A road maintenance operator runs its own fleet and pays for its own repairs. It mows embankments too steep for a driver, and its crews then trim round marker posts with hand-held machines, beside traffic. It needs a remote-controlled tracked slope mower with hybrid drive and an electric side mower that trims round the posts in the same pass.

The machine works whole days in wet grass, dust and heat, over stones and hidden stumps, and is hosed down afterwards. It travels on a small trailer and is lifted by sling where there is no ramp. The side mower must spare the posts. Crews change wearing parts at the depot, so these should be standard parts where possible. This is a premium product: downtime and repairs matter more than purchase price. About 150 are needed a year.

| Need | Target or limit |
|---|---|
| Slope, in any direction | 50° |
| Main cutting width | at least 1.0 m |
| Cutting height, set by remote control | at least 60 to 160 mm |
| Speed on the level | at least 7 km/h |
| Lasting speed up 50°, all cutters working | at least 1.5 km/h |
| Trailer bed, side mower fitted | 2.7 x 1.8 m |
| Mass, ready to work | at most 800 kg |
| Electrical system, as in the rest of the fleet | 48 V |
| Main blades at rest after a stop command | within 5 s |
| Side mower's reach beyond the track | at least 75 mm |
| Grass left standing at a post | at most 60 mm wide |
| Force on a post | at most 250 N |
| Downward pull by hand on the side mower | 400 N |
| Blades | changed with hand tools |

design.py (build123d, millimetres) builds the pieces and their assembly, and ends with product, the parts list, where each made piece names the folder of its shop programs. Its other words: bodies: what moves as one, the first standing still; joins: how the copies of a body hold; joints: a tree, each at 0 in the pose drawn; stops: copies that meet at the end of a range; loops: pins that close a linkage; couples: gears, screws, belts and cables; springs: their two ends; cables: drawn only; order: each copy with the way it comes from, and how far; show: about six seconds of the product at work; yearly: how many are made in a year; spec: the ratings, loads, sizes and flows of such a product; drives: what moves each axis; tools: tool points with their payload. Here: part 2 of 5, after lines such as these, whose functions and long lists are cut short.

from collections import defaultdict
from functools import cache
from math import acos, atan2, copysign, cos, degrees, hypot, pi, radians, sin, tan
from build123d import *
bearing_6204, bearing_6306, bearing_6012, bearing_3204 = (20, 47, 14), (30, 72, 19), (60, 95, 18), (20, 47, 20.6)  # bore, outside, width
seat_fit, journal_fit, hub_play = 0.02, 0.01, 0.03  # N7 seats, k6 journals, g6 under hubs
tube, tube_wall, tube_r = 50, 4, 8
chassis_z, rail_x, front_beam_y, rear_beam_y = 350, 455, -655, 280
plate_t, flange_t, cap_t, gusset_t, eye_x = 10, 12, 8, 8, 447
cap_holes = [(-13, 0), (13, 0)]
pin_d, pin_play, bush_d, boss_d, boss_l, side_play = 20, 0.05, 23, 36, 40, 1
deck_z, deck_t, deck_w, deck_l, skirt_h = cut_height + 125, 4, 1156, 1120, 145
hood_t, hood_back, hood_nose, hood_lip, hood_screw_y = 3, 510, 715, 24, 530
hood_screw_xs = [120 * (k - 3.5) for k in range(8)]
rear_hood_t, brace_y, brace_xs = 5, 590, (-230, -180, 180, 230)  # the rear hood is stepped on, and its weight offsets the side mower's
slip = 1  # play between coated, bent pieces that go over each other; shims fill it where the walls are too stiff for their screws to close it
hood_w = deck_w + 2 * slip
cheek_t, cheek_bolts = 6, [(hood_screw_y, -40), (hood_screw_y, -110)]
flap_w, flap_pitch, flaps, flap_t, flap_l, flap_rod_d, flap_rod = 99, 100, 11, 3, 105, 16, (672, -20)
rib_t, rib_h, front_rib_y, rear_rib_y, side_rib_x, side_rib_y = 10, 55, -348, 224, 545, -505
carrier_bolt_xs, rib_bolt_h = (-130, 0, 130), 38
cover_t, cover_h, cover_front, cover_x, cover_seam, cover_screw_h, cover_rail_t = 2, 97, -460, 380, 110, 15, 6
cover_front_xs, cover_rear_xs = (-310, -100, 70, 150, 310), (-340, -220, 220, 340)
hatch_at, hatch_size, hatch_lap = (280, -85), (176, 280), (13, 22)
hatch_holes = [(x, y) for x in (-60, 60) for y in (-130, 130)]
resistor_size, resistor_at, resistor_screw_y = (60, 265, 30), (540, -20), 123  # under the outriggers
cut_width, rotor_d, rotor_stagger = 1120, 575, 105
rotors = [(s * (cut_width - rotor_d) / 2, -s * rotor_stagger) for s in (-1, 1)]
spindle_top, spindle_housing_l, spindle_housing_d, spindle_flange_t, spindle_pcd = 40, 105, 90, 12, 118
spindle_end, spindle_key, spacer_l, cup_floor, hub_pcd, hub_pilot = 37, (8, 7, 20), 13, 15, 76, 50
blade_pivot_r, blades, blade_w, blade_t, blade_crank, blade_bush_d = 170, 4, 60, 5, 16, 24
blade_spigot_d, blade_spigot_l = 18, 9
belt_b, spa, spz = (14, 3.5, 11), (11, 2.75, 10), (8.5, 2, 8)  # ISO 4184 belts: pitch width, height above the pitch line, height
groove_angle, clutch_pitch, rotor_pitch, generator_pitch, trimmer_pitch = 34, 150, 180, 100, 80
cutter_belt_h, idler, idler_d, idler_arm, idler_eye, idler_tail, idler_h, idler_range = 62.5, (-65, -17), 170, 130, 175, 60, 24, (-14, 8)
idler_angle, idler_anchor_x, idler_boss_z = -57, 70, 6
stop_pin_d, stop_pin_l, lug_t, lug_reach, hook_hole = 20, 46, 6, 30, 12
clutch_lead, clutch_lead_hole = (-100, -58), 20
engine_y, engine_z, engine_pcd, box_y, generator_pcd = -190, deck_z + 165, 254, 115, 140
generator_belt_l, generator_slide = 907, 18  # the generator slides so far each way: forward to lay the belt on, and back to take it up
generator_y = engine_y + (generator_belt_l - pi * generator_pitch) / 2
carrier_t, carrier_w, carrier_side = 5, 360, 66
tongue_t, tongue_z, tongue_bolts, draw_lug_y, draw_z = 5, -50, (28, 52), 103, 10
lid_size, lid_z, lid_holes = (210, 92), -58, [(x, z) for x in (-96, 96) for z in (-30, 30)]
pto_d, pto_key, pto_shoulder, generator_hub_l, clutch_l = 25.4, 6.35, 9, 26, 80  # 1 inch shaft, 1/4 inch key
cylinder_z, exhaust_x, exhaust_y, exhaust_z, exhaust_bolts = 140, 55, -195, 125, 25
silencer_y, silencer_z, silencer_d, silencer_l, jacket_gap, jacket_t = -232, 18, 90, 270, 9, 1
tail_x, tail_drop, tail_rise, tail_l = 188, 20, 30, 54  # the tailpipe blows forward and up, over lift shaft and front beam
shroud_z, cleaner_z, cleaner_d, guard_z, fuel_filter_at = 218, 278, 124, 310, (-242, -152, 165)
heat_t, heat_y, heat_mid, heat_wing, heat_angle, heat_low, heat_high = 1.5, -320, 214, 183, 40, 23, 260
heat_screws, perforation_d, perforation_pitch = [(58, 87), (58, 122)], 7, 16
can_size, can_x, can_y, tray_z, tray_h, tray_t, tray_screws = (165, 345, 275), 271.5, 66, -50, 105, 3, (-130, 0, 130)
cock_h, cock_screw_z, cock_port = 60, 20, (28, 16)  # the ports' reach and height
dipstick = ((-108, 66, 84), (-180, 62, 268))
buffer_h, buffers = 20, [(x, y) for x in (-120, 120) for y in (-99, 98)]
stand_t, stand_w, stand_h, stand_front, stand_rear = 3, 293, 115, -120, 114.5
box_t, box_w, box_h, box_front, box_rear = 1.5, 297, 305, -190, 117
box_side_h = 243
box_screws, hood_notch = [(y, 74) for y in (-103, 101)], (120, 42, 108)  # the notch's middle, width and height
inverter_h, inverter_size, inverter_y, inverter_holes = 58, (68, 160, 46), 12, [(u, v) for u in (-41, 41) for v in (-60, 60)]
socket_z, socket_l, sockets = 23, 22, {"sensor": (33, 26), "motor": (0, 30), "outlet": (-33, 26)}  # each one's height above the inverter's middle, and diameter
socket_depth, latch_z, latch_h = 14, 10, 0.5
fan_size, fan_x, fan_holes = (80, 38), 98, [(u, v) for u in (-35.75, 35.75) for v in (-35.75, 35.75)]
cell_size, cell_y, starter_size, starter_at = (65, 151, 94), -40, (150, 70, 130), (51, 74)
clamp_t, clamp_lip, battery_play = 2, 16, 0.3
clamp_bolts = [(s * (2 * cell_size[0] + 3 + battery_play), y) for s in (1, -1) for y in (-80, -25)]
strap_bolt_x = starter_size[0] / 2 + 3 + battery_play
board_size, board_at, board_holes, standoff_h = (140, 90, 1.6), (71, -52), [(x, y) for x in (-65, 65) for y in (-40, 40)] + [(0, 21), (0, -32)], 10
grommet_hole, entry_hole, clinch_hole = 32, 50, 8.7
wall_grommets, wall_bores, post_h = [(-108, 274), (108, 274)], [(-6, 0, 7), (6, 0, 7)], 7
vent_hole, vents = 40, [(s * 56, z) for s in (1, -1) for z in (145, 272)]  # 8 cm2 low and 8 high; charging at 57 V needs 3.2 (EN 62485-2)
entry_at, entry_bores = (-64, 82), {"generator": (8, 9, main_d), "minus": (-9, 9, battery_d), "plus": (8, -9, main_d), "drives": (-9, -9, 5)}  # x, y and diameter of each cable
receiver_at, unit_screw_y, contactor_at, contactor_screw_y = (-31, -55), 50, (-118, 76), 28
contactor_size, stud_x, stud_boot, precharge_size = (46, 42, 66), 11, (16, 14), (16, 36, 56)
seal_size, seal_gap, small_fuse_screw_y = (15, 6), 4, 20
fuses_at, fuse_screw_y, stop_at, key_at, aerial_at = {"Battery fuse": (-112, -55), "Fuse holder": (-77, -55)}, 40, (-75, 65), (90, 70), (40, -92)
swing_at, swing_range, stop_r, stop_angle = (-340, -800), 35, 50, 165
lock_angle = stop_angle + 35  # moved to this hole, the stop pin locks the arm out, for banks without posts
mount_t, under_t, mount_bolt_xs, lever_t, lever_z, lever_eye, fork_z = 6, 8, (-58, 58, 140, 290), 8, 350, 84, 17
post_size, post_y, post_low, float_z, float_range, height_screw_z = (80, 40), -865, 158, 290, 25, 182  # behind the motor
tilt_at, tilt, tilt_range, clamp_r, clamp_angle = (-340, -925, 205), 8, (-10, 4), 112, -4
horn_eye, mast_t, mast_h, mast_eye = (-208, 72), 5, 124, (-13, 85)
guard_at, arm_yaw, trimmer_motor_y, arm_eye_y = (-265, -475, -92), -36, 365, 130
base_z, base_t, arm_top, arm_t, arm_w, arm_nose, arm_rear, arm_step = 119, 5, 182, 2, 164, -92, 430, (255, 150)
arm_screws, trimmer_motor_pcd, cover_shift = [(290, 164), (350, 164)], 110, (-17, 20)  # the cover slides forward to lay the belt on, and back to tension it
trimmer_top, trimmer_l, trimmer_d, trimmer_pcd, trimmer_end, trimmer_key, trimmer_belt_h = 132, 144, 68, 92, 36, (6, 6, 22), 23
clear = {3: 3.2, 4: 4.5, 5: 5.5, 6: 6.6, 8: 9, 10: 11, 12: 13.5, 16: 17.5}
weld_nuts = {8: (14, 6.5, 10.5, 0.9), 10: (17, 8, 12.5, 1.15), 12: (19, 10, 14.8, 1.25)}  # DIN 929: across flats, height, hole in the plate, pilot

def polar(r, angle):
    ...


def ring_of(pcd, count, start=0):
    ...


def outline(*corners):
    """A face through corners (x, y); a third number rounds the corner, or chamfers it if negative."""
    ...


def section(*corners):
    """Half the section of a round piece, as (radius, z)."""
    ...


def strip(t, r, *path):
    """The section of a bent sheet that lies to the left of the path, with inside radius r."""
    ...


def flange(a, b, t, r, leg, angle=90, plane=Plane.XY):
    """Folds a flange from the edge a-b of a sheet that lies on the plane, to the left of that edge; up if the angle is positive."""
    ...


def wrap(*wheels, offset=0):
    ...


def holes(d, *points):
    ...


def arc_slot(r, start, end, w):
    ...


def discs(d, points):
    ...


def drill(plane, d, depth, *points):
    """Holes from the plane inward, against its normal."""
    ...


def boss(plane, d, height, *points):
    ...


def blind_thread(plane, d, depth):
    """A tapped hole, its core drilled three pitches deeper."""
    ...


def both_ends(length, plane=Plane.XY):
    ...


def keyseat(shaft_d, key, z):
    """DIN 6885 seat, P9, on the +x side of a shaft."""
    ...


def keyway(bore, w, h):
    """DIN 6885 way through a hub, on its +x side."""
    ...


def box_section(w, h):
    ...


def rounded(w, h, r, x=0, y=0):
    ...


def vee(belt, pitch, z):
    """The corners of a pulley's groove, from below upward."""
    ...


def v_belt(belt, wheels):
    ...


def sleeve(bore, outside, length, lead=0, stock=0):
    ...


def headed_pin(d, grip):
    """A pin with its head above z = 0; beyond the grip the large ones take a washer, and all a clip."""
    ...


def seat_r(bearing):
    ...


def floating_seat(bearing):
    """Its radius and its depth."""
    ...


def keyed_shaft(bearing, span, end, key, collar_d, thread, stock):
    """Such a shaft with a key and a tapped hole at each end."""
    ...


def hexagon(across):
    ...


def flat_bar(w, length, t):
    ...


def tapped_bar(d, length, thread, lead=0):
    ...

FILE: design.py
def hood(t, *more_holes):
    """Drawn as it lies on the deck's rear end."""
    with BuildPart() as part:
        extrude(Plane.YZ * strip(t, 12, (hood_back, 0), (hood_nose - t, 0), (hood_nose - t, -hood_lip - 6)), hood_w / 2, both=True)
        drill(Plane.XY.offset(t), clear[8], t, *[(x, hood_screw_y) for x in hood_screw_xs], *more_holes)
    return part.part


@cache
def make_hood():
    return hood(hood_t)


@cache
def make_rear_hood():
    return hood(rear_hood_t, *[(x, brace_y) for x in brace_xs])


@cache
def make_hood_brace():
    """An angle under the rear hood."""
    t = rear_hood_t
    with BuildPart() as part:
        extrude(Plane.YZ * strip(t, t, (26, -40), (26, 0), (-16, 0)), hood_w / 2 - 4, both=True)
        drill(Plane.XY, clear[8], t, *[(x, 0) for x in brace_xs])
    return part.part


@cache
def make_cheek():
    with BuildPart() as part:
        with BuildSketch():
            add(outline((490, -skirt_h, 10), (520, -skirt_h - 15, 30), (650, -skirt_h - 15, 60), (hood_nose + 7, -80, 60), (hood_nose + 7, 16, 32), (490, 16, 10)))
            holes(clear[8], flap_rod, *cheek_bolts)
        extrude(amount=cheek_t)
    return part.part


def shim(t, w, pitch):
    """A strip that is slid in from below, and fills the play between two walls at a pair of screws."""
    with BuildPart() as part:
        with BuildSketch():
            RectangleRounded(w, pitch + w, 4)
            holes(clear[8], (0, -pitch / 2), (0, pitch / 2))
        extrude(amount=t)
    return part.part


@cache
def make_cheek_shim():
    return shim(slip, 30, cheek_bolts[0][1] - cheek_bolts[1][1])


@cache
def make_flap():
    """Its knuckle lies round the x axis, its blade hangs on the +y side."""
    r = flap_rod_d / 2 + 0.3
    with BuildPart() as part:
        extrude(Plane.YZ * outline((r, 0), (r, -flap_l), (r + flap_t, -flap_l), (r + flap_t, 0)), flap_w / 2, both=True)
        revolve(rounded(flap_w, flap_t, 0, y=r + flap_t / 2), Axis.X, 280)
    return part.part


@cache
def make_flap_rod():
    return tapped_bar(flap_rod_d, hood_w, 8)


flap_spacer = (21.3, 2.3, (hood_w - flaps * flap_pitch) / 2)  # 1/2 inch pipe: outside, wall, length


@cache
def make_flap_spacer():
    return sleeve(flap_spacer[0] - 2 * flap_spacer[1], flap_spacer[0], flap_spacer[2])


def belt_cover(s):
    """The cover on the side s; the two meet in front of the engine carrier."""
    t, rear = cover_t, rear_rib_y + rib_t + cover_t
    top, leg = Plane.XY.offset(cover_h - t), cover_h - 2 * t - 3
    x, seam, inner, front, tongue = s * (cover_x - 2 * t), cover_seam + s * 1.5, s * (carrier_w / 2 + 7), cover_front + 2 * t, front_rib_y - 14
    with BuildPart() as part:
        extrude(top * outline((seam, front), (x, front), (x, rear - 2 * t), (inner, rear - 2 * t), (inner, tongue, 6), (seam, tongue)), t)
        for a, b in (((seam, front), (x - s, front)), ((x, front + 1), (x, rear_rib_y - 2)), ((x - s, rear - 2 * t), (inner, rear - 2 * t))):
            flange(*(a, b)[::s], t, t, leg, -90, top)
        extrude(Plane.YZ * rounded(rib_t + 6, 2 * rib_h + 6, 3, x=front_rib_y + rib_t / 2), s * cover_x, mode=Mode.SUBTRACT)
        drill(Plane.XZ.offset(-cover_front), clear[6], t, *[(u, cover_screw_h) for u in cover_front_xs if s * (u - cover_seam) > 0])
        drill(Plane.XZ.offset(t - rear), clear[6], t, *[(u, cover_screw_h) for u in cover_rear_xs if s * u > 0])
        hatch = top * Pos(s * hatch_at[0], s * hatch_at[1])  # the belt is changed through it
        extrude(hatch * rounded(*(size - 2 * lap for size, lap in zip(hatch_size, hatch_lap)), 20), t, mode=Mode.SUBTRACT)
        drill(top.offset(t), clinch_hole, t, *[(s * hatch_at[0] + u, s * hatch_at[1] + v) for u, v in hatch_holes])
    return part.part


@cache
def make_belt_hatch():
    with BuildPart() as part:
        with BuildSketch():
            RectangleRounded(*hatch_size, 12)
            holes(clear[6], *hatch_holes)
        extrude(amount=cover_t)
    return part.part


@cache
def make_right_belt_cover():
    return belt_cover(-1)


@cache
def make_left_belt_cover():
    return belt_cover(1)


@cache
def make_brake_resistor():
    w, length, h = resistor_size
    with BuildPart() as part:
        extrude(rounded(w, length, 3), 3)
        extrude(Plane.XZ * outline((-w / 2, 0), (w / 2, 0), (w / 2 - 4, h, 3), (4 - w / 2, h, 3)), resistor_screw_y - 12, both=True)
        extrude([Plane.XZ * rounded(3, 6, 0, 8 * k, h) for k in range(-2, 3)], length, both=True, mode=Mode.SUBTRACT)
        drill(Plane.XY.offset(3), clear[6], 3, (0, -resistor_screw_y), (0, resistor_screw_y))
    return part.part


# ---------------------------------------------------------------- Rotors and their drive

@cache
def make_spindle_housing():
    """Its flange sits on the deck at z = 0."""
    r, seat, width = spindle_housing_d / 2, seat_r(bearing_6306), bearing_6306[2]
    top, low, (loose, depth) = spindle_top, spindle_top - spindle_housing_l, floating_seat(bearing_6306)
    with BuildPart() as part:
        revolve(section((loose, low, -1), (r, low, -1), (r, 0), (72, 0, -1), (72, spindle_flange_t, -1), (r, spindle_flange_t, 3), (r, top, -1),
                        (seat, top, -1), (seat, top - width), (31, top - width), (31, low + depth), (loose, low + depth)), Axis.Z)
        drill(Plane.XY.offset(spindle_flange_t), 10, spindle_flange_t, *ring_of(spindle_pcd, 4, 45))
    return part.part


@cache
def make_spindle(stock=0):
    return keyed_shaft(bearing_6306, spindle_housing_l, spindle_end, spindle_key, 38, 12, stock)


def pulley(belt, pitch, bore, key, boss_d, groove_z, length):
    """A V-pulley whose boss ends at z = 0."""
    r, rim = pitch / 2 + belt[1], belt[0] / 2 + belt[1] + 2
    low, high = groove_z - rim, min(groove_z + rim, length)
    with BuildPart() as part:
        revolve(section((bore / 2, 0, -0.5), (boss_d / 2, 0, -0.5), (boss_d / 2, low), (r, low, -0.5), *vee(belt, pitch, groove_z), (r, high, -0.5),
                        (boss_d / 2 + 4, high), (boss_d / 2 + 4, length, -0.5), (bore / 2, length, -0.5)), Axis.Z)
        keyway(bore, *key[:2])
    return part.part


@cache
def make_rotor_pulley():
    return pulley(belt_b, rotor_pitch, bearing_6306[0], spindle_key, 42, cutter_belt_h - spindle_top, spindle_end + 1)


@cache
def make_generator_pulley():
    return pulley(spa, generator_pitch, pto_d, (pto_key, pto_key), 44, generator_hub_l / 2, generator_hub_l)


@cache
def make_spindle_spacer():
    return sleeve(bearing_6306[0] + 0.2, 42, spacer_l, 0.5)


@cache
def make_blade_hub():
    """The carrier sits under z = 0; the cup keeps grass off the lower bearing."""
    r, cup = bearing_6306[0] / 2, spindle_housing_d / 2 + 3
    with BuildPart() as part:
        revolve(section((r, -plate_t, -0.5), (hub_pilot / 2, -plate_t, -1), (hub_pilot / 2, 0), (cup + 5, 0, -1), (cup + 5, 38, -1), (cup, 38, -1), (cup, cup_floor), (r, cup_floor, -0.5)), Axis.Z)
        drill(Plane.XY.offset(cup_floor), 10, cup_floor, *ring_of(hub_pcd, 4, 45))
        keyway(bearing_6306[0], *spindle_key[:2])
    return part.part


@cache
def make_blade_carrier():
    """Its arms are slim, so that the brake has little to stop. It is plated, as paint would creep under the bolts."""
    lobes = [w for k in range(blades) for w in ((*polar(blade_pivot_r, 360 * k / blades), 30), (*polar(178, 360 * (k + 0.5) / blades), -100))]
    with BuildPart() as part:
        with BuildSketch():
            add(wrap(*lobes))
            holes(hub_pilot + 0.3, (0, 0))
            holes(clear[10], *ring_of(hub_pcd, 4, 45))
            holes(blade_spigot_d, *ring_of(2 * blade_pivot_r, blades))
        extrude(amount=plate_t)
    return part.part


blade_reach = rotor_d / 2 - blade_pivot_r
blade_edge, blade_bevel, blade_land = 70, 30, 0.5


@cache
def make_blade():
    """It swings about z, and is cranked down so that its edges are the rotor's lowest points."""
    w, knee = blade_w / 2, 31
    rise = (blade_t - blade_land) / tan(radians(blade_bevel))
    with BuildPart() as part:
        extrude(Plane.XZ * strip(blade_t, 13, (-w, 0), (knee, 0), (knee + blade_crank / tan(radians(30)), -blade_crank), (blade_reach, -blade_crank)), w, both=True)
        extrude(outline((-w, -w, 24), (blade_reach - 2, -w), (blade_reach, 0), (blade_reach - 2, w), (-w, w, 24)), 50, both=True, mode=Mode.INTERSECT)
        drill(Plane.XY.offset(blade_t), blade_bush_d + 0.4, blade_t)
        bevel = outline((-w, blade_land - blade_crank), (rise - w, blade_t - blade_crank), (-w, blade_t - blade_crank))
        extrude(Plane.YZ.offset(blade_edge) * bevel, blade_reach, mode=Mode.SUBTRACT)
    return part.part


blade_bush_l, blade_flange_t = blade_t + 1, 4


@cache
def make_blade_bush(stock=0):
    """Its ground spigot sits in the carrier and takes the blade's pull of 7 kN; the bolt only holds its shoulder down."""
    bore, r, spigot, end = 6.25, blade_bush_d / 2, (blade_spigot_d - hub_play) / 2 + stock, blade_bush_l + blade_spigot_l
    with BuildPart() as part:
        revolve(section((bore, -blade_flange_t), (r + 6, -blade_flange_t, -1), (r + 6, 0), (r, 0), (r, blade_bush_l, -0.3), (spigot, blade_bush_l), (spigot, end, -0.5 - stock), (bore, end)), Axis.Z)
    return part.part


@cache
def make_idler_post():
    top = idler_boss_z + boss_l + 0.3
    with BuildPart() as part:
        revolve(section((0, -deck_t), (pin_d / 2, -deck_t, -0.5), (pin_d / 2, 0), (18, 0, -1), (18, idler_boss_z, -0.5), (pin_d / 2, idler_boss_z), (pin_d / 2, top, -0.8), (0, top)), Axis.Z)
        blind_thread(Plane.XY.offset(top), 10, 22)
    return part.part


def stop_slot(r, at, travel):
    """The slot in a lever whose ends meet a stop pin at the angle `at` when it has turned through its travel."""
    slack = degrees(0.5 / r)
    arc_slot(r, at - travel[1] + slack, at - travel[0] - slack, stop_pin_d + 1)


@cache
def make_idler_arm():
    with BuildPart() as part:
        with BuildSketch():
            add(wrap((*polar(idler_tail, 180 - sum(idler_range) / 2), 32), (idler_arm, 0, 20), (idler_eye, 0, 16)))
            holes(boss_d + 0.3, (0, 0))
            holes(12.5, (idler_arm, 0))
            holes(hook_hole + 0.2, (idler_eye, 0))
            stop_slot(idler_tail, 180, idler_range)
        extrude(amount=plate_t)
    return part.part


@cache
def make_stop_pin():
    with BuildPart() as part:
        boss(Plane.XY, stop_pin_d, stop_pin_l)
    return part.part


@cache
def make_spring_lug():
    with BuildPart() as part:
        with BuildSketch():
            add(outline((0, -13), (lug_reach + 13, -13, 13), (lug_reach + 13, 13, 13), (0, 13)))
            holes(hook_hole + 1, (lug_reach, 0))
        extrude(amount=lug_t / 2, both=True)
    return part.part


idler_hub_l, idler_plane = 44, cutter_belt_h - idler_h - plate_t


@cache
def make_idler_hub():
    low, high = idler_plane - 8.5, idler_plane + 8.5
    with BuildPart() as part:
        revolve(section((6.1, 0), (13, 0), (13, low), (10, low), (10, high), (13, high), (13, idler_hub_l), (6.1, idler_hub_l)), Axis.Z)
    return part.part


@cache
def make_idler_pulley():
    r = idler_d / 2
    half = [(10.05, 8), (26, 8), (26, 1.5), (r - 3, 1.5), (r - 3, 13), (r + 4, 13), (r, 10)]
    with BuildPart() as part:
        revolve(section(*[(x, idler_plane - z) for x, z in half], *[(x, idler_plane + z) for x, z in half[::-1]]), Axis.Z)
    return part.part


@cache
def make_cutter_belt():
    """A mower belt of B section, made to bend backwards. It runs clockwise seen from above, so the idler lies in the slack run."""
    return v_belt(belt_b, [(0, engine_y, clutch_pitch / 2), (*rotors[1], rotor_pitch / 2), (*rotors[0], rotor_pitch / 2), (*idler, -idler_d / 2 - belt_b[1])])


@cache
def make_generator_belt():
    return v_belt(spa, [(0, engine_y, generator_pitch / 2), (0, generator_y, generator_pitch / 2)])


# ---------------------------------------------------------------- Engine carrier, engine and generator

@cache
def make_engine_carrier():
    """A pan, open downward; its top face is z = 0."""
    t, half = carrier_t, carrier_w / 2
    front, rear, leg = front_rib_y - slip - t, rear_rib_y + rib_t + t, engine_z - deck_z - 8
    with BuildPart() as part:
        extrude(Plane.YZ * strip(t, t, (rear, -leg), (rear, 0), (front, 0), (front, -leg)), half - 2 * t - 2, both=True)
        extrude(Plane.XZ.offset(-rear + 2 * t + 2) * strip(t, t, (half, -carrier_side), (half, 0), (-half, 0), (-half, -carrier_side)), rear - front - 4 * t - 4)
        drill(Plane.XY, 120, t, (0, engine_y))
        drill(Plane.XY, clear[10], t, *[(x, engine_y + y) for x, y in ring_of(engine_pcd, 4, 45)])
        drill(Plane.XY, clear[8], t, *[(x, box_y + y) for x, y in buffers])
        drill(Plane.XY, clutch_lead_hole, t, clutch_lead)
        with BuildSketch():  # slots to tension the generator's belt
            with Locations((0, generator_y)):
                SlotCenterToCenter(2 * generator_slide, 50, rotation=90)
                with Locations(*ring_of(generator_pcd, 4, 45)):
                    SlotCenterToCenter(2 * generator_slide, clear[8], rotation=90)
        extrude(amount=-t, mode=Mode.SUBTRACT)
        drill(Plane.XZ.offset(-front), clear[10], rear - front, *[(x, deck_z + rib_bolt_h - engine_z) for x in carrier_bolt_xs])
        drill(Plane.YZ.offset(half), weld_nuts[8][2], carrier_w, *[(can_y + y, tray_z + 20) for y in tray_screws])
        drill(Plane.YZ.offset(half), clear[8], t, *[(engine_y + y, tongue_z) for y in tongue_bolts])
        back = Plane.XZ.offset(t - rear)  # the generator's bolts and belt are reached through this window
        extrude(back * rounded(lid_size[0] - 40, lid_size[1] - 16, 12, y=lid_z), -t, mode=Mode.SUBTRACT)
        drill(back, 6, t, *[(x, lid_z + z) for x, z in lid_holes])
    return part.part


@cache
def make_clutch_tongue():
    """It keeps the clutch's coil from turning, and is unbolted to let the generator's belt past."""
    with BuildPart() as part:
        extrude(strip(tongue_t, tongue_t, (-84, -tongue_t / 2), (0, -tongue_t / 2), (0, tongue_bolts[1] + 12)), 14, both=True)
        drill(Plane.YZ, clear[8], tongue_t, *[(y, 0) for y in tongue_bolts])
    return part.part


@cache
def make_service_lid():
    with BuildPart() as part:
        with BuildSketch():
            RectangleRounded(*lid_size, 8)
            holes(clear[6], *lid_holes)
        extrude(amount=cover_t)
    return part.part


@cache
def make_draw_lug():
    """Its bolt draws the generator back, to tension the belt."""
    with BuildPart() as part:
        with BuildSketch():
            add(outline((-24, 0), (24, 0), (14, 2 * draw_z, 4), (-14, 2 * draw_z, 4)))
            holes(clear[8], (0, draw_z))
        extrude(amount=lug_t)
    return part.part


def cylinder_plane(s, r):
    """Across one of the two cylinders, r from the crankshaft."""
    way = Vector(s, -1).normalized()
    return Plane(way * r + Vector(0, 0, cylinder_z), Vector(0, 0, 1).cross(way), way)


dipstick_plane = Plane(dipstick[1], z_dir=Vector(dipstick[1]) - Vector(dipstick[0]))


@cache
def make_dipstick():
    with BuildPart() as part:
        revolve(section((0, 0), (14, 0), (14, 14, 3), (0, 14)), Axis.Z)
        extrude(Plane.XZ * rounded(30, 30, 8, y=24), 4, both=True)
    return part.part


@cache
def make_crankcase():
    """A bought vertical-shaft V-twin, standing on z = 0."""
    with BuildPart() as part:
        revolve(section((0, 0), (143, 0), (143, 18, 4), (132, 24), (136, 66), (142, 68), (142, 78), (0, 78)), Axis.Z)
        extrude(Plane.XY.offset(78) * rounded(240, 250, 70), shroud_z - 78)
        for s in (1, -1):
            boss(cylinder_plane(s, 100), 94, 106)
            extrude([cylinder_plane(s, 140 + 9 * k) * rounded(122, 124, 24) for k in range(7)], 3.5)
            extrude(cylinder_plane(s, 204) * rounded(120, 124, 14), 50)
            loft([cylinder_plane(s, r) * rounded(w, w - 6, 18) for r, w in ((254, 102), (276, 94), (284, 78))], ruled=True)
            extrude(Plane.XZ.offset(-exhaust_y) * rounded(78, 50, 12, s * exhaust_x, exhaust_z), -70)
            drill(Plane.XZ.offset(-exhaust_y), 8, 18, *[(s * exhaust_x + u, exhaust_z) for u in (-exhaust_bolts, exhaust_bolts)])
            drill(Plane.XZ.offset(-exhaust_y), 26, 30, (s * exhaust_x, exhaust_z))
        boss(Plane.YZ.offset(-110), 74, -68, (15, 120))  # oil filter
        boss(Plane.XY.offset(90), 70, shroud_z - 90, (138, 40))  # starter
        boss(dipstick_plane, 18, -(Vector(dipstick[1]) - Vector(dipstick[0])).length)
        drill(Plane.XY.offset(25), 10, 25, *ring_of(engine_pcd, 4, 45))
        drill(Plane.XY.offset(shroud_z), 35.1, shroud_z)
    return part.part


pto_l = generator_hub_l + clutch_l - 6
pto_long_key, pto_short_key = (pto_key, pto_key, 90), (pto_key, pto_key, 20)


@cache
def make_crankshaft():
    end = -pto_shoulder - pto_l
    with BuildPart() as part:
        revolve(section((0, end), (pto_d / 2, end, -1), (pto_d / 2, -pto_shoulder), (17.5, -pto_shoulder), (17.5, shroud_z + 0.3), (112, shroud_z + 0.3), (112, shroud_z + 42), (0, shroud_z + 42)), Axis.Z)
        extrude([Rot(0, 0, 20 * k) * Pos(84, 0, shroud_z + 42) * rounded(52, 3, 0) for k in range(18)], 26)  # fan
        keyseat(pto_d, pto_long_key, end + pto_l / 2)
        drill(Plane.XY.offset(end + 45), 11.1, 45)
    return part.part


@cache
def make_engine_shroud():
    with BuildPart() as part:
        extrude(Plane.XY.offset(shroud_z) * wrap((0, 0, 168), (-175, -150, 55), (-70, -255, 45), (70, -255, 45), (175, -150, 55)), 72)
        fillet(part.faces().sort_by(Axis.Z)[-1].edges(), 32)
        extrude([Rot(0, 0, s * angle - 90) * Pos(0, 0, shroud_z + 69) * rounded(110, 7, 3, x=215) for s in (1, -1) for angle in (27, 43, 59)], 5, mode=Mode.SUBTRACT)  # creases
        top, cover_screws = Plane.XY.offset(shroud_z + 72), [(s * 82, -232) for s in (1, -1)]
        with BuildSketch(top):  # seam of the air cleaner's cover
            add(rounded(214, 200, 26, y=-272))
            add(rounded(210, 196, 24, y=-272), mode=Mode.SUBTRACT)
        extrude(amount=-50, mode=Mode.SUBTRACT)
        drill(top, 22, 10, *cover_screws)
        extrude([top.offset(-10) * Pos(*p) * hexagon(10) for p in cover_screws], 5)
        revolve(section((0, 270), (160, 270), (132, guard_z, 6), (0, guard_z)), Axis.Z)
        cleaner = outline((0, 0), (cleaner_d / 2 - 14, 0), (cleaner_d / 2 - 12, -4), (cleaner_d / 2 + 3, -4, 5), (cleaner_d / 2 + 3, 22), (cleaner_d / 2, 24), (cleaner_d / 2, 205, 26), (0, 205))
        revolve(Pos(0, -341, cleaner_z) * cleaner, Axis((0, 0, cleaner_z), (0, 1, 0)))
        extrude(Plane.XY.offset(shroud_z) * rounded(200, 290, 0, y=-150), -10, mode=Mode.SUBTRACT)
        drill(dipstick_plane, 30, 120)
        drill(Plane.XY.offset(guard_z), 236, guard_z - shroud_z)
    return part.part


@cache
def make_fan_guard():
    """Its foot is z = 0."""
    with BuildPart() as part:
        revolve(section((118, 0), (129, 0), (126, 57, 5), (60, 80, 150), (0, 88), (0, 84), (59, 76, 150), (121, 54), (123, 5), (118, 5)), Axis.Z)
        extrude([Rot(0, 0, 7.5 * k) * Pos(124, 0, 12) * rounded(14, 8, 0) for k in range(48)], 36, mode=Mode.SUBTRACT)
        with BuildSketch(Plane.XY.offset(50)):
            for r in range(34, 112, 15):
                Circle(r + 8) if r == 34 else add(Face(Wire.make_circle(r + 8), [Wire.make_circle(r)]))
            Circle(34, mode=Mode.SUBTRACT)
            with PolarLocations(0, 4, angular_range=180):
                Rectangle(260, 8, mode=Mode.SUBTRACT)
        extrude(amount=40, mode=Mode.SUBTRACT)
    return part.part


@cache
def make_fuel_filter():
    with BuildPart() as part:
        revolve(section((0, -62), (4, -62), (4, -48), (14, -44, 4), (14, 44, 4), (4, 48), (4, 62), (0, 62)), Axis.Z)
        extrude(rounded(15.7, 14, 0, x=7.85), 10, both=True)  # clip
    return part.part


def heat_wing_plane(s):
    """The outside of the heat shield's wing on the side s: x runs outward from the fold, y up, z toward the engine if s < 0."""
    way = Vector(s * cos(radians(heat_angle)), sin(radians(heat_angle)))
    return Plane((s * heat_mid / 2, heat_y, 0), way, way.cross(Vector(0, 0, 1)))


def drum(grow):
    """Half the section of the silencer's drum, or of a wall so far outside it."""
    half, r = silencer_l / 2 + grow, silencer_d / 2 + grow
    return Pos(0, silencer_y, silencer_z) * outline((-half, 0), (half, 0), (half, r, 4 + grow), (-half, r, 4 + grow))


@cache
def make_silencer():
    """In the engine's coordinates."""
    y, z, low = silencer_y, silencer_z, silencer_z - tail_drop
    reach, rise = polar(tail_l, tail_rise)
    mouth = Plane((tail_x, y - reach, low + rise), z_dir=(0, -reach, rise))
    with BuildPart() as part:
        revolve(drum(0), Axis((0, y, z), (1, 0, 0)))
        with BuildLine() as tail:
            FilletPolyline((silencer_l / 2 - 10, y, low), (tail_x, y, low), mouth.origin, radius=28)
        sweep(Plane.YZ.offset(silencer_l / 2 - 10) * discs(32, [(y, low)])[0], tail.wire())
        drill(mouth, 28, 24)
        for s in (1, -1):
            face = Plane.XZ.offset(-exhaust_y)
            extrude(face * rounded(76, 40, 12, s * exhaust_x, exhaust_z), 8)
            with BuildLine() as pipe:
                FilletPolyline((s * exhaust_x, exhaust_y - 8, exhaust_z), (s * exhaust_x, y, exhaust_z), (s * exhaust_x, y, z), radius=28)
            sweep(face.offset(8) * discs(30, [(s * exhaust_x, exhaust_z)])[0], pipe.wire())
            drill(face.offset(8), clear[8], 8, *[(s * exhaust_x + u, exhaust_z) for u in (-exhaust_bolts, exhaust_bolts)])
            tab = heat_wing_plane(s).offset(-s * heat_t)
            extrude(tab * rounded(26, 124, 3, heat_screws[0][0], z + 56), -s * 7)
            extrude(tab * rounded(20, 6, 0, heat_screws[0][0], z), -s * 38)
            drill(tab, 6, s * 7, *heat_screws)
    return part.part


@cache
def make_silencer_jacket():
    """A closed second wall over mineral wool, which stays under 150 C, so that no clippings reach the drum. It lies 31 above the belt covers."""
    axis = Axis((0, silencer_y, silencer_z), (1, 0, 0))
    with BuildPart() as part:
        revolve(drum(jacket_gap + jacket_t), axis)
        revolve(drum(jacket_gap), axis, mode=Mode.SUBTRACT)
        add(make_silencer(), mode=Mode.SUBTRACT)
    return part.part


@cache
def make_heat_shield():
    """In the engine's coordinates."""
    t, tip = heat_t, polar(heat_wing, heat_angle)
    x, y = heat_mid / 2, heat_y
    grid = lambda x0, columns, z0, rows: [(x0 + perforation_pitch * (i + j % 2 / 2), z0 + perforation_pitch * j) for j in range(rows) for i in range(columns - j % 2)]
    with BuildPart() as part:
        extrude(Plane.XY.offset(heat_low) * strip(t, 2, (-x - tip[0], y + tip[1]), (-x, y), (x, y), (x + tip[0], y + tip[1])), heat_high - heat_low - 4)
        drill(Plane.XZ.offset(-y), cleaner_d + 12, t, (0, cleaner_z))
        drill(Plane.XZ.offset(-y), perforation_d, t, *grid(-5 * perforation_pitch, 11, heat_low + 24, 10))
        for s in (1, -1):
            wing = heat_wing_plane(s)
            extrude(wing * outline((12, heat_low), (heat_wing, heat_low), (heat_wing, heat_low + 34)), -s * t, mode=Mode.SUBTRACT)
            drill(wing, clear[6], s * t, *heat_screws)
            drill(wing, perforation_d, s * t, *grid(88, 6, heat_low + 56, 8))
            flange((heat_wing, heat_high - 4), (14, heat_high - 4), t, 2, 14, -s * 90, wing.offset(-t if s > 0 else 0))
    return part.part


@cache
def make_clutch_pulley():
    """Rotor, armature and pulley of the clutch, engaged; its top is z = 0."""
    r, z = clutch_pitch / 2 + belt_b[1], deck_z + cutter_belt_h - (engine_z - pto_shoulder - generator_hub_l)
    with BuildPart() as part:
        revolve(section((pto_d / 2, -clutch_l), (r, -clutch_l), *vee(belt_b, clutch_pitch, z), (r, -55), (40, -55), (40, -50), (75, -50), (75, -32), (22.5, -32), (22.5, -4), (26, -4), (26, 0), (pto_d / 2, 0)), Axis.Z)
        keyway(pto_d, pto_key, pto_key)
    return part.part


@cache
def make_clutch_coil():
    with BuildPart() as part:
        revolve(section((22.55, -31.7), (68, -31.7), (68, -4.3, 4), (22.55, -4.3)), Axis.Z)
        w = (tongue_t + slip) / 2
        extrude(Plane.XY.offset(-18) * outline((-30, -55), (-18, -114, 5), (-w, -114), (-w, -88), (w, -88), (w, -114), (18, -114, 5), (30, -55)), 6)
    return part.part


draw_face, draw_depth, generator_h, regulator_r = Plane((0, 91, draw_z), z_dir=(0, 1, 0)), 52, 100, 75
terminal_w, terminal_y, terminal_z = 30, 94, 60  # the block with its two studs, whose cables leave it sideways


@cache
def make_regulator():
    """The generator's finned end cover, with the rectifier in it."""
    with BuildPart() as part:
        boss(Plane.XY, 2 * regulator_r, 18)
        extrude([Pos(0, 0, 10) * rounded(6, 2 * regulator_r, 0, 10 * k, -30) for k in range(-6, 7)], 8, mode=Mode.SUBTRACT)
    return part.part


@cache
def make_generator():
    with BuildPart() as part:
        revolve(section((17.55, 0), (82, 0), (82, generator_h, 6), (0, generator_h), (0, 82), (58, 82), (58, 20), (17.55, 20)), Axis.Z)
        extrude([Rot(0, 0, 15 * k) * Pos(85, 0, 8) * rounded(10, 5, 0) for k in range(24)], 82)
        extrude(rounded(20, 24, 0, y=79), 2 * draw_z)
        extrude(Plane.XY.offset(terminal_z - 12) * rounded(terminal_w, 22, 3, y=terminal_y - 5), 24)
        drill(draw_face, 8, draw_depth)
        drill(Plane.XY.offset(16), 8, 16, *ring_of(generator_pcd, 4, 45))
    return part.part


@cache
def make_generator_rotor():
    end = 1 - pto_shoulder - generator_hub_l
    with BuildPart() as part:
        revolve(section((0, end), (pto_d / 2, end, -1), (pto_d / 2, -pto_shoulder), (17.5, -pto_shoulder), (17.5, 20.3), (57.5, 20.3), (57.5, 81.7), (0, 81.7)), Axis.Z)
        keyseat(pto_d, pto_short_key, -pto_shoulder - generator_hub_l / 2)
        drill(Plane.XY.offset(end + 24), 12, 24)
    return part.part


# ---------------------------------------------------------------- Fuel

@cache
def make_can_tray():
    """Its wall at x = 0 is screwed to the engine carrier."""
    t, w, half = tray_t, 2 * (can_x - carrier_w / 2), can_size[1] / 2 + 6
    with BuildPart() as part:
        extrude(Plane.XZ * strip(t, t, (0, tray_h), (0, 0), (w, 0), (w, tray_h)), half - 2 * t - 1, both=True)
        extrude(Plane.YZ.offset(2 * t + 1) * strip(t, t, (-half, tray_h), (-half, 0), (half, 0), (half, tray_h)), w - 4 * t - 2)
        drill(Plane.YZ.offset(t), clear[8], t, *[(y, 20) for y in tray_screws])
        drill(Plane.YZ.offset(w), 20, t, *[(y, 26) for y in tray_screws])  # for the key, and to let water out
        drill(Plane.XZ.offset(half), clear[5], 2 * half, *[(w / 2, cock_h + s * cock_screw_z) for s in (1, -1)])  # for the fuel cock, in either tray
    return part.part


@cache
def make_fuel_cock():
    """A port to each can along x; the outlet leans away from the upper screw."""
    reach, high = cock_port
    with BuildPart() as part:
        extrude(rounded(22, 2 * cock_screw_z + 12, 5), 3)
        boss(Plane.XY, 26, 28)
        extrude(Plane.YZ * discs(8, [(0, high)])[0], reach, both=True)
        boss(Plane((0, 0, high), z_dir=polar(1, 45)), 8, reach)
        drill(Plane.XY.offset(3), clear[5], 3, (0, -cock_screw_z), (0, cock_screw_z))
        drill(Plane.XY.offset(28), 10.05, 20)
        drill(Plane.XY.offset(14), 14.1, 6)
    return part.part


@cache
def make_cock_lever():
    """It points at the port that is open; upright, both are shut."""
    with BuildPart() as part:
        revolve(section((0, 8.05), (7, 8.05), (7, 13.95), (5, 13.95), (5, 28), (10, 28), (10, 36, 2), (0, 36)), Axis.Z)
        extrude(Plane.XY.offset(30) * rounded(42, 8, 3, x=-21), 10)
    return part.part


@cache
def make_fuel_can():
    """A 10 litre steel can, its spout toward -y."""
    w, length, h = can_size
    side = lambda grow: Plane.YZ * outline((2 - length / 2 - grow, 2 - grow, 30), (length / 2 - 2 + grow, 2 - grow, 30), (length / 2 - 2 + grow, h - 2 + grow, 40), (92, h - 2 + grow, 30), (66, 226 + grow, 26), (-80, 226 + grow, 40), (2 - length / 2 - grow, 168 + grow, 40))
    spout = Plane((0, -120, 198), (1, 0, 0), (0, -0.53, 0.85))
    with BuildPart() as part:
        extrude(side(0), w / 2, both=True)
        fillet([e for f in part.faces().filter_by(Plane.YZ) for e in f.edges()], 24)
        extrude(side(2), 3, both=True)  # welded seam
        for x in (-46, 0, 46):
            with BuildLine() as handle:
                FilletPolyline((x, 110, 256), (x, -48, 256), (x, -70, 212), radius=22)
            sweep(Plane.XZ.offset(-110) * discs(19, [(x, 256)])[0], handle.wire())
        boss(spout, 46, 36)
        boss(spout.offset(36), 60, 14)
        boss(spout.offset(50), 16, 12)
        for s in (1, -1):
            with BuildSketch(Plane.YZ.offset(s * w / 2)):
                with Locations((0, 112)):
                    for angle in (27, -27):
                        SlotOverall(270, 16, rotation=angle)
                    RectangleRounded(110, 70, 12)
                    RectangleRounded(80, 40, 6, mode=Mode.SUBTRACT)
            extrude(amount=-s * 4, mode=Mode.SUBTRACT)
    return part.part

# ---------------------------------------------------------------- Control box; z = 0 is the underside of its feet

@cache
def make_box_stand():
    """A tunnel over the generator, through which the fans draw air; the dry, vented room lies above its shelf."""
    t, half, shelf = stand_t, stand_w / 2, Plane.XY.offset(stand_h)
    with BuildPart() as part:
        extrude(Plane.XZ.offset(-stand_rear) * strip(t, t, (half - 42, 0), (half, 0), (half, stand_h), (-half, stand_h), (-half, 0), (42 - half, 0)), stand_rear - stand_front)
        drill(Plane.XY.offset(t), clear[8], t, *buffers)
        drill(Plane.YZ.offset(half), 6, stand_w, *[(inverter_y + v, inverter_h + u) for u, v in inverter_holes])
        drill(Plane.YZ.offset(half), clinch_hole, stand_w, *box_screws)
        drill(shelf, clinch_hole, t, *clamp_bolts, *[(starter_at[0] + s * strap_bolt_x, starter_at[1]) for s in (1, -1)])
        drill(shelf, 5, t, *[(contactor_at[0], contactor_at[1] + s * contactor_screw_y) for s in (1, -1)])
        drill(shelf, entry_hole, t, entry_at)
    return part.part


wing_x, wing_z, wall_top = box_w / 2 - box_t - seal_gap, stand_h + 1, box_h - box_t - seal_gap


@cache
def make_box_wall():
    """Welded across the stand's front. Its wings and its top edge press the hood's seals."""
    t, half, x = stand_t, stand_w / 2, wing_x - 2 * stand_t
    side = [(half, 5 - buffer_h, 4), (half, wing_z - 3), (x - 4, wing_z - 3), (x - 4, wing_z), (x, wing_z), (x, wall_top)]
    with BuildPart() as part:
        with BuildSketch():
            add(outline(*side, *[(-c[0], *c[1:]) for c in side[::-1]]))
            holes(grommet_hole, *wall_grommets)
            holes(vent_hole, *vents)
            for s in (1, -1):
                holes(fan_size[0] - 4, (s * fan_x, inverter_h))
                holes(4, *[(s * fan_x + u, inverter_h + v) for u, v in fan_holes])
        extrude(amount=t)
        flange((x, wing_z), (x, wall_top), t, t, seal_size[0] + 1)
        flange((-x, wall_top), (-x, wing_z), t, t, seal_size[0] + 1)
    return part.part


@cache
def make_fan():
    w, depth = fan_size
    with BuildPart() as part:
        extrude(rounded(w, w, 4), depth)
        drill(Plane.XY.offset(depth - 2), w - 4, depth)
        with BuildSketch():
            for r in (17, 24, 31):
                add(Face(Wire.make_circle(r + 5.5), [Wire.make_circle(r)]))
            for angle in (45, 135):
                Rectangle(w, 3, rotation=angle, mode=Mode.SUBTRACT)
        extrude(amount=depth, mode=Mode.SUBTRACT)
        boss(Plane.XY.offset(2), 32, depth - 3)
        extrude([Rot(0, 0, 72 * k) * Pos(25, 0, 6) * rounded(22, 2, 0) for k in range(5)], depth - 14)
        drill(Plane.XY.offset(depth), clear[4], depth, *fan_holes)
    return part.part


@cache
def make_box_hood():
    """Its two rear corners are sealed with a bead of mastic, which is left out"""
    t, r = box_t, 2
    x, rear, top = box_w / 2 - t - r, box_rear - t - r, Plane.XY.offset(box_h - box_t)
    with BuildPart() as part:
        with BuildSketch(top):
            add(outline((-x, box_front), (x, box_front), (x, rear), (-x, rear)))
            holes(344, (0, engine_y - box_y))
            holes(22.5, stop_at, key_at)
            holes(12.5, aerial_at)
        extrude(amount=t)
        for a, b, high in (((x, box_front), (x, rear - 0.5), box_side_h), ((x - 0.5, rear), (0.5 - x, rear), box_h - 5), ((-x, rear - 0.5), (-x, box_front), box_side_h)):
            flange(a, b, t, r, high - t - r, -90, top)
        drill(Plane.YZ.offset(box_w / 2), clear[6], box_w, *box_screws)
        middle, w, high = hood_notch  # open below, so that the hood lifts off with the plugs in place
        extrude([Plane.XZ.offset(t - box_rear) * rounded(w, 2 * high, 12, s * middle) for s in (1, -1)], -t, mode=Mode.SUBTRACT)
    return part.part


@cache
def make_rain_seal():
    """Foam tape under the hood, which the stand's wall squeezes by a third."""
    return flat_bar(stand_w - 10, *seal_size)


@cache
def make_side_seal():
    return flat_bar(wall_top - wing_z - 3, *seal_size)


@cache
def make_battery_clamp():
    """It ends 12 short of the terminals."""
    front, rear = cell_y - cell_size[1] / 2 - battery_play, cell_y + cell_posts[0][1] - 17
    with BuildPart() as part:
        extrude(Plane.YZ * strip(clamp_t, clamp_t, (front, -clamp_lip), (front, 0), (rear, 0)), stand_w / 2 - 4, both=True)
        top = Plane.XY.offset(clamp_t)
        drill(top, clear[6], clamp_t, *clamp_bolts)
        drill(top, 4.2, clamp_t, *[(board_at[0] + x, board_at[1] + y) for x, y in board_holes])
        drill(top, 5, clamp_t, *[(x, y + s * reach) for (x, y), reach in ((receiver_at, unit_screw_y), *[(p, fuse_screw_y) for p in fuses_at.values()]) for s in (1, -1)])
    return part.part


@cache
def make_battery_stop():
    """It stands on the shelf between the buffer batteries and the starter battery, and is welded at its ends, beside them."""
    return flat_bar(4 * cell_size[0] + 20, 12, stand_t)


@cache
def make_battery_strap():
    half = starter_size[1] / 2 + battery_play
    with BuildPart() as part:
        extrude(Plane.YZ * strip(clamp_t, clamp_t, (-half, -clamp_lip), (-half, 0), (half, 0), (half, -clamp_lip)), 30, both=True)
        extrude(rounded(2 * strap_bolt_x + 18, 26, 4), clamp_t)
        drill(Plane.XY.offset(clamp_t), clear[6], clamp_t, (-strap_bolt_x, 0), (strap_bolt_x, 0))
        drill(Plane.XY.offset(clamp_t), 5, clamp_t, (0, -small_fuse_screw_y), (0, small_fuse_screw_y))
    return part.part


@cache
def make_controller_board():
    with BuildPart() as part:
        with BuildSketch():
            Rectangle(*board_size[:2])
            holes(clear[3], *board_holes)
        extrude(amount=board_size[2])
    return part.part


def battery(size, posts):
    with BuildPart() as part:
        extrude(rounded(size[0], size[1], 3), size[2])
        chamfer(part.faces().sort_by(Axis.Z)[-1].edges(), 2)
        boss(Plane.XY.offset(size[2]), 9, post_h, *posts)
    return part.part


cell_posts, starter_posts = [(-20, 58), (20, 58)], [(-62, 24), (62, 24)]


@cache
def make_buffer_battery():
    return battery(cell_size, cell_posts)


@cache
def make_starter_battery():
    return battery(starter_size, starter_posts)


def flanged_unit(w, length, height, foot_l, foot_t, screw_d, screws):
    """A potted unit on a foot plate."""
    with BuildPart() as part:
        extrude(rounded(w, foot_l, 4), foot_t)
        extrude(rounded(w - 2, length, 6), height)
        drill(Plane.XY.offset(foot_t), clear[screw_d], foot_t, *screws)
    return part.part


@cache
def make_inverter():
    """Its fins lie along the tunnel, and its three sockets face the rear."""
    w, length, h = inverter_size
    with BuildPart() as part:
        extrude(rounded(w + 28, length - 16, 4), 5)
        extrude(rounded(w, length, 3), h)
        extrude(rounded(w + 26, 10, 2, y=length / 2 - 5), socket_z + 16)
        extrude([Pos(0, 0, h - 18) * rounded(5, length, 0, 8 * k - 28, -32) for k in range(8)], 18, mode=Mode.SUBTRACT)
        drill(Plane.XY.offset(5), clear[6], 5, *inverter_holes)
        for u, d in sockets.values():
            face = Plane((u, length / 2, socket_z), z_dir=(0, 1, 0))
            boss(face, d, socket_l)
            drill(face.offset(socket_l), d - 4, socket_depth)
            drill(face.offset(socket_l - latch_z), d - 4 + 2 * latch_h, socket_depth - latch_z)
    return part.part


def cable_plug(d, reach, rise):
    """A keyed plug on the socket's mouth at z = 0, whose slit collet latches in the socket's groove; if it rises, its cable leaves along x."""
    r, tip, top = d / 2 - 2, 1 - socket_depth, reach + (d / 2 if rise else 0)
    with BuildPart() as part:
        revolve(section((0, 0), (r - 1, 0), (r - 1, tip), (r - 0.3, tip), (r + latch_h - 0.1, -latch_z - 0.6), (r + latch_h - 0.1, -latch_z - 0.1), (r, -latch_z - 0.1), (r, 0),
                        (d / 2 + 1, 0), (d / 2 + 1, 8), (d / 2 - 1, 9), (d / 2 - 1, top, 2), (0, top)), Axis.Z)
        for slit in ((d, 1.5), (1.5, d)):
            extrude(Pos(0, 0, tip) * rounded(*slit, 0), -tip - 1, mode=Mode.SUBTRACT)
        if rise:
            boss(Plane((0, 0, reach), z_dir=(1, 0, 0)), d - 5, rise)
    return part.part


plug_shapes = {"sensor": (16, 20), "motor": (44, 34), "outlet": (26, 0)}  # reach and rise


@cache
def make_plug(kind):
    return cable_plug(sockets[kind][1], *plug_shapes[kind])


@cache
def make_receiver():
    return flanged_unit(56, 84, 36, 114, 4, 5, [(0, -unit_screw_y), (0, unit_screw_y)])


@cache
def make_contactor():
    with BuildPart() as part:
        add(flanged_unit(*contactor_size, 68, 3, 5, [(0, -contactor_screw_y), (0, contactor_screw_y)]))
        boss(Plane.XY.offset(contactor_size[2]), *stud_boot, (-stud_x, 0), (stud_x, 0))
    return part.part


@cache
def make_precharge_module():
    """A relay, a resistor and a fuse, potted, on the contactor's side; its two leads bridge the studs."""
    w, length, top = precharge_size
    with BuildPart() as part:
        extrude(Pos(contactor_size[0] / 2 - 1 + w / 2, 0, 20) * rounded(w, length, 2), top - 20)
    return part.part


@cache
def make_fuse_holder():
    return flanged_unit(30, 64, 24, 94, 3, 5, [(0, -fuse_screw_y), (0, fuse_screw_y)])


@cache
def make_small_fuse_holder():
    return flanged_unit(18, 26, 22, 52, 3, 5, [(0, -small_fuse_screw_y), (0, small_fuse_screw_y)])


@cache
def make_rubber_buffer():
    with BuildPart() as part:
        boss(Plane.XY, 30, buffer_h)
        for plane in both_ends(buffer_h, Plane.XY.offset(buffer_h / 2)):
            drill(plane, 8, 8.5)
    return part.part


def panel_part(thread, depth, *head):
    """A unit that is screwed into a hole of the box's hood, whose outside is z = 0."""
    with BuildPart() as part:
        revolve(section((0, -depth), (thread / 2, -depth), (thread / 2, 0), *head), Axis.Z)
    return part.part


@cache
def make_panel_nut(thread):
    with BuildPart() as part:
        extrude(hexagon(thread + 6), 5)
        drill(Plane.XY.offset(5), thread, 5)
    return part.part


@cache
def make_stop_shroud():
    return panel_part(22, 44, (40, 0), (37, 56, 2), (33, 56), (33, 14), (0, 14))


@cache
def make_stop_button():
    with BuildPart() as part:
        revolve(section((0, 14), (11, 14), (11, 34), (20, 36), (20, 46, 6), (0, 50)), Axis.Z)
    return part.part


@cache
def make_key_switch():
    with BuildPart() as part:
        add(panel_part(22, 38, (15, 0), (14, 10, 2), (0, 10)))
        extrude(Plane.XZ * rounded(24, 26, 6, y=21), 2.5, both=True)
    return part.part


@cache
def make_aerial():
    return panel_part(12, 12, (12, 0), (10, 10), (5, 16), (3.5, 62, 2), (0, 62))


@cache
def make_grommet(hole, t):
    r = hole / 2
    with BuildPart() as part:
        revolve(section((r - 4, -t - 2), (r + 1.5, -t - 2), (r + 1.5, -t), (r, -t), (r, 0), (r + 4, 0), (r + 4, 3, 2), (r - 4, 3)), Axis.Z)
    return part.part


def cable_entry(hole, t, bores):
    """A rubber plug for a sheet's hole, which closes round each cable."""
    with BuildPart() as part:
        add(make_grommet(hole, t))
        boss(Plane.XY.offset(-t), hole - 4, t)
        for x, y, d in bores:
            drill(Plane.XY, d, t, (x, y))
    return part.part


@cache
def make_wall_grommet():
    return cable_entry(grommet_hole, stand_t, wall_bores)


@cache
def make_vent():
    """It snaps into the wall, under the hood's overhang; the filter mat behind its slots is left out"""
    r, t = vent_hole / 2, stand_t
    with BuildPart() as part:
        revolve(section((0, 6), (0, 4), (r - 1.5, 4), (r - 1.5, -t - 1.5), (r - 0.5, -t - 1.5), (r + 0.5, -t), (r, -t), (r, 0), (r + 4, 0), (r + 4, 6, 2)), Axis.Z)
        extrude([Pos(0, 0, 6) * rounded(26, 4, 1, y=6 * (k - 1.5)) for k in range(4)], -2, mode=Mode.SUBTRACT)
    return part.part


@cache
def make_shelf_grommet():
    return cable_entry(entry_hole, stand_t, entry_bores.values())


# ---------------------------------------------------------------- Side mower: mount and swing arm, drawn about the swing axis

beam_front = front_beam_y - tube / 2 - swing_at[1]
mount_holes = [(x, beam_front + tube / 2) for x in mount_bolt_xs]
swing_grip, swing_stop_at, swing_lock_at = mount_t + tube + under_t, polar(stop_r, stop_angle), polar(stop_r, lock_angle)
tongue_end = [(-76, 36, 20), (-76, -40, 26), (-20, -36, 20), (39, -32, 31)]


@cache
def make_mount_plate():
    r, w = 8, 39
    edge, back = beam_front + r, beam_front + tube
    with BuildPart() as part:
        with BuildSketch():
            add(outline((-76, back, 5), (-76, edge), (-w - 7, edge), (-w - 7, edge + 6, 3), (-w, edge + 6, 3), (-w, 70, 20), *tongue_end,
                        (w, edge + 6, 3), (w + 7, edge + 6, 3), (w + 7, edge), (320, edge), (320, back, 5)))
            holes(clear[8], *mount_holes)
            holes(pin_d, (0, 0), swing_stop_at, swing_lock_at)
        extrude(amount=mount_t)
        for a, b in ((-76, -w - 7), (w + 7, 320)):
            flange((a, edge), (b, edge), mount_t, r, 38, -90)
        extrude(Plane.XZ.offset(-beam_front) * outline((200, -46), (320, -46), (320, -20)), mount_t, mode=Mode.SUBTRACT)
    return part.part


@cache
def make_mount_under_plate():
    with BuildPart() as part:
        with BuildSketch():
            add(outline((-76, beam_front + tube, 5), *tongue_end[1:], (39, beam_front, 20), (475, beam_front, 5), (475, beam_front + tube, 5)))
            holes(8, *mount_holes)
            holes(pin_d, (0, 0), swing_stop_at, swing_lock_at)
        extrude(amount=under_t)
    return part.part


@cache
def make_swing_pin():
    return headed_pin(pin_d, swing_grip)


swing_boss_d, swing_boss_l = 40, tube - 0.5
swing_bush_l, swing_bush_gap = 20, 9  # a bush in each end of the boss, where the head's moment bears


@cache
def make_swing_boss(stock=0):
    return sleeve(bush_d - 2 * stock, swing_boss_d, swing_boss_l, 0.5, stock)


@cache
def make_swing_lever():
    with BuildPart() as part:
        with BuildSketch():
            add(wrap((0, 0, 28), (0, lever_eye, 14)))
            holes(swing_boss_d + 0.3, (0, 0))
            holes(hook_hole + 0.2, (0, lever_eye))
        extrude(amount=lever_t / 2, both=True)
    return part.part


@cache
def make_swing_fork():
    """Two of them hold the post, and meet the stop pin close to its ends."""
    x, y = post_size[0] / 2 + 0.15, post_y - swing_at[1]
    back, tip = y + post_size[1] / 2 + 0.15, y - post_size[1] / 2 + tube_r
    with BuildPart() as part:
        with BuildSketch():
            add(outline((-x - 13, tip, 3), (-x, tip), (-x, back, tube_r), (x, back, tube_r), (x, tip), (x + 13, tip, 3), (x + 13, -30, 20), (26, 24, 20), (-26, 70, 24), (-78, 34, 24), (-74, -30, 16), (-x - 13, -44, 10)))
            holes(swing_boss_d + 0.3, (0, 0))
            holes(pin_d + 1, swing_lock_at)
            stop_slot(stop_r, stop_angle, (0, swing_range))
        extrude(amount=lever_t / 2, both=True)
    return part.part


@cache
def make_swing_post():
    """The float axis is its x axis."""
    with BuildPart() as part:
        extrude(Plane.XY.offset(post_low - float_z) * box_section(*post_size), lever_z + fork_z + lever_t / 2 - post_low)
        drill(Plane.YZ.offset(post_size[0] / 2), pin_d + 0.1, post_size[0])
        drill(Plane.XZ.offset(post_size[1] / 2), weld_nuts[10][2], post_size[1], (0, height_screw_z - float_z))
    return part.part


float_reach, ear_x = post_y - tilt_at[1] - plate_t, post_size[0] / 2 + side_play
float_grip = 2 * (ear_x + plate_t)


@cache
def make_float_ear():
    with BuildPart() as part:
        with BuildSketch():
            add(outline((-float_reach, -100), (10 - float_reach, -100, 4), (24, -12, 22), (24, 24, 22), (-float_reach, 24)))
            holes(bush_d, (0, 0))
        extrude(amount=plate_t)
    return part.part


@cache
def make_float_pin():
    return headed_pin(pin_d, float_grip)


@cache
def make_swing_plate():
    """The tilt axis is its z axis. Its top edge meets the post when the head has risen."""
    rise, w = radians(float_range), ear_x + plate_t + 9
    top = float_z - tilt_at[2] + (float_reach * cos(rise) - post_size[1] / 2) / sin(rise)
    with BuildPart() as part:
        with BuildSketch():
            add(outline((-neck_w / 2 - 6, -35, 12), (140, -35, 15), (140, 30, 15), (w, 45, 20), (w, top, 5), (-w, top, 5), (-neck_w / 2 - 6, 40, 20)))
            holes(16.5, (0, 0))
            holes(10, polar(clamp_r, clamp_angle))
        extrude(amount=plate_t)
    return part.part


@cache
def make_spring_mast():
    """In the y and z of the front beam's end."""
    with BuildPart() as part:
        with BuildSketch():
            add(outline((-28, -22, 5), (26, -22, 5), (26, mast_h), (-28, mast_h)))
            holes(clear[10], *cap_holes)
            holes(hook_hole + 2, mast_eye)
        extrude(amount=mast_t)
        flange((26, mast_h), (-28, mast_h), mast_t, mast_t, 30, -110)
    return part.part


@cache
def make_clamp_lever():
    """An adjustable hand lever, 78 long, with an M10 stud."""
    with BuildPart() as part:
        revolve(section((0, -25), (5, -25), (5, 0), (8, 0), (8, 8), (11, 8), (10.5, 36, 3), (0, 36)), Axis.Z)
        extrude(Plane.YZ * outline((4, 19), (78, 47, 3), (78, 55, 3), (4, 34)), 7, both=True)
    return part.part


# ---------------------------------------------------------------- Side mower: head, drawn about the cutter's axis with the arm along y

head_on_tilt = Pos(*guard_at) * Rot(0, 0, arm_yaw)
neck_w = 140


@cache
def make_tilt_plate():
    """The tilt axis is its z axis. The spring on its horn carries a part of the head."""
    x, top = horn_eye[0], horn_eye[1] + 22
    with BuildPart() as part:
        with BuildSketch():
            add(outline((x - 4, -35, 20), (138, -35, 15), (138, 40, 15), (-neck_w / 2 - 6, 40, 20), (x + 28, 20, 15), (x + 18, top, 8), (x - 18, top, 8)))
            holes(16.5, (0, 0))
            arc_slot(clamp_r, clamp_angle + tilt + tilt_range[0] + 0.25, clamp_angle + tilt + tilt_range[1] - 0.25, 11)
        extrude(amount=plate_t)
    return part.part


base_w, base_end = arm_w - 2 * arm_t - slip, arm_rear + cover_shift[1] + 4


@cache
def make_arm_base():
    """It bears the 5 kN with which the tracks can push the guard squarely against a trunk."""
    t, bend, front = base_t, 1.5 * base_t, cover_shift[1] - 44
    x = base_w / 2 - t - bend
    neck = [tuple((head_on_tilt.inverse() * Pos(s * neck_w / 2, -plate_t)).position)[:2] for s in (1, -1)]
    with BuildPart() as part:
        with BuildSketch():
            add(outline((-42, arm_nose + 5, 5), (42, arm_nose + 5, 5), (x, -46), (x, base_end + 20, 20), *neck, (-x, base_end + 8), (-x, -46)))
            holes(trimmer_d + 0.3, (0, 0))
            holes(weld_nuts[8][2], *ring_of(trimmer_pcd, 4, 45))
        extrude(amount=t)
        for a, b in (((x, front), (x, base_end)), ((-x, base_end), (-x, front))):
            flange(a, b, t, bend, arm_top - base_z - t - bend - 5)
        extrude(Plane.YZ * outline((front, 38), (arm_step[0] - 50, 38), (arm_step[0] - 25, 63), (front, 63)), arm_w, both=True, mode=Mode.SUBTRACT)
        drill(Plane.YZ.offset(arm_w / 2), weld_nuts[8][2], arm_w, *[(y, z - base_z) for y, z in arm_screws])
    return part.part


@cache
def make_arm_rib():
    with BuildPart() as part:
        extrude(outline((0, 0, -8), (-240, 0), (-240, -12, 4), (-20, -56, 10), (0, -56)), gusset_t / 2, both=True)
    return part.part


arm_post = (20, arm_top - arm_t - base_z - base_t)


@cache
def make_arm_post():
    with BuildPart() as part:
        boss(Plane.XY, *arm_post)
        blind_thread(Plane.XY.offset(arm_post[1]), 8, 14)
    return part.part
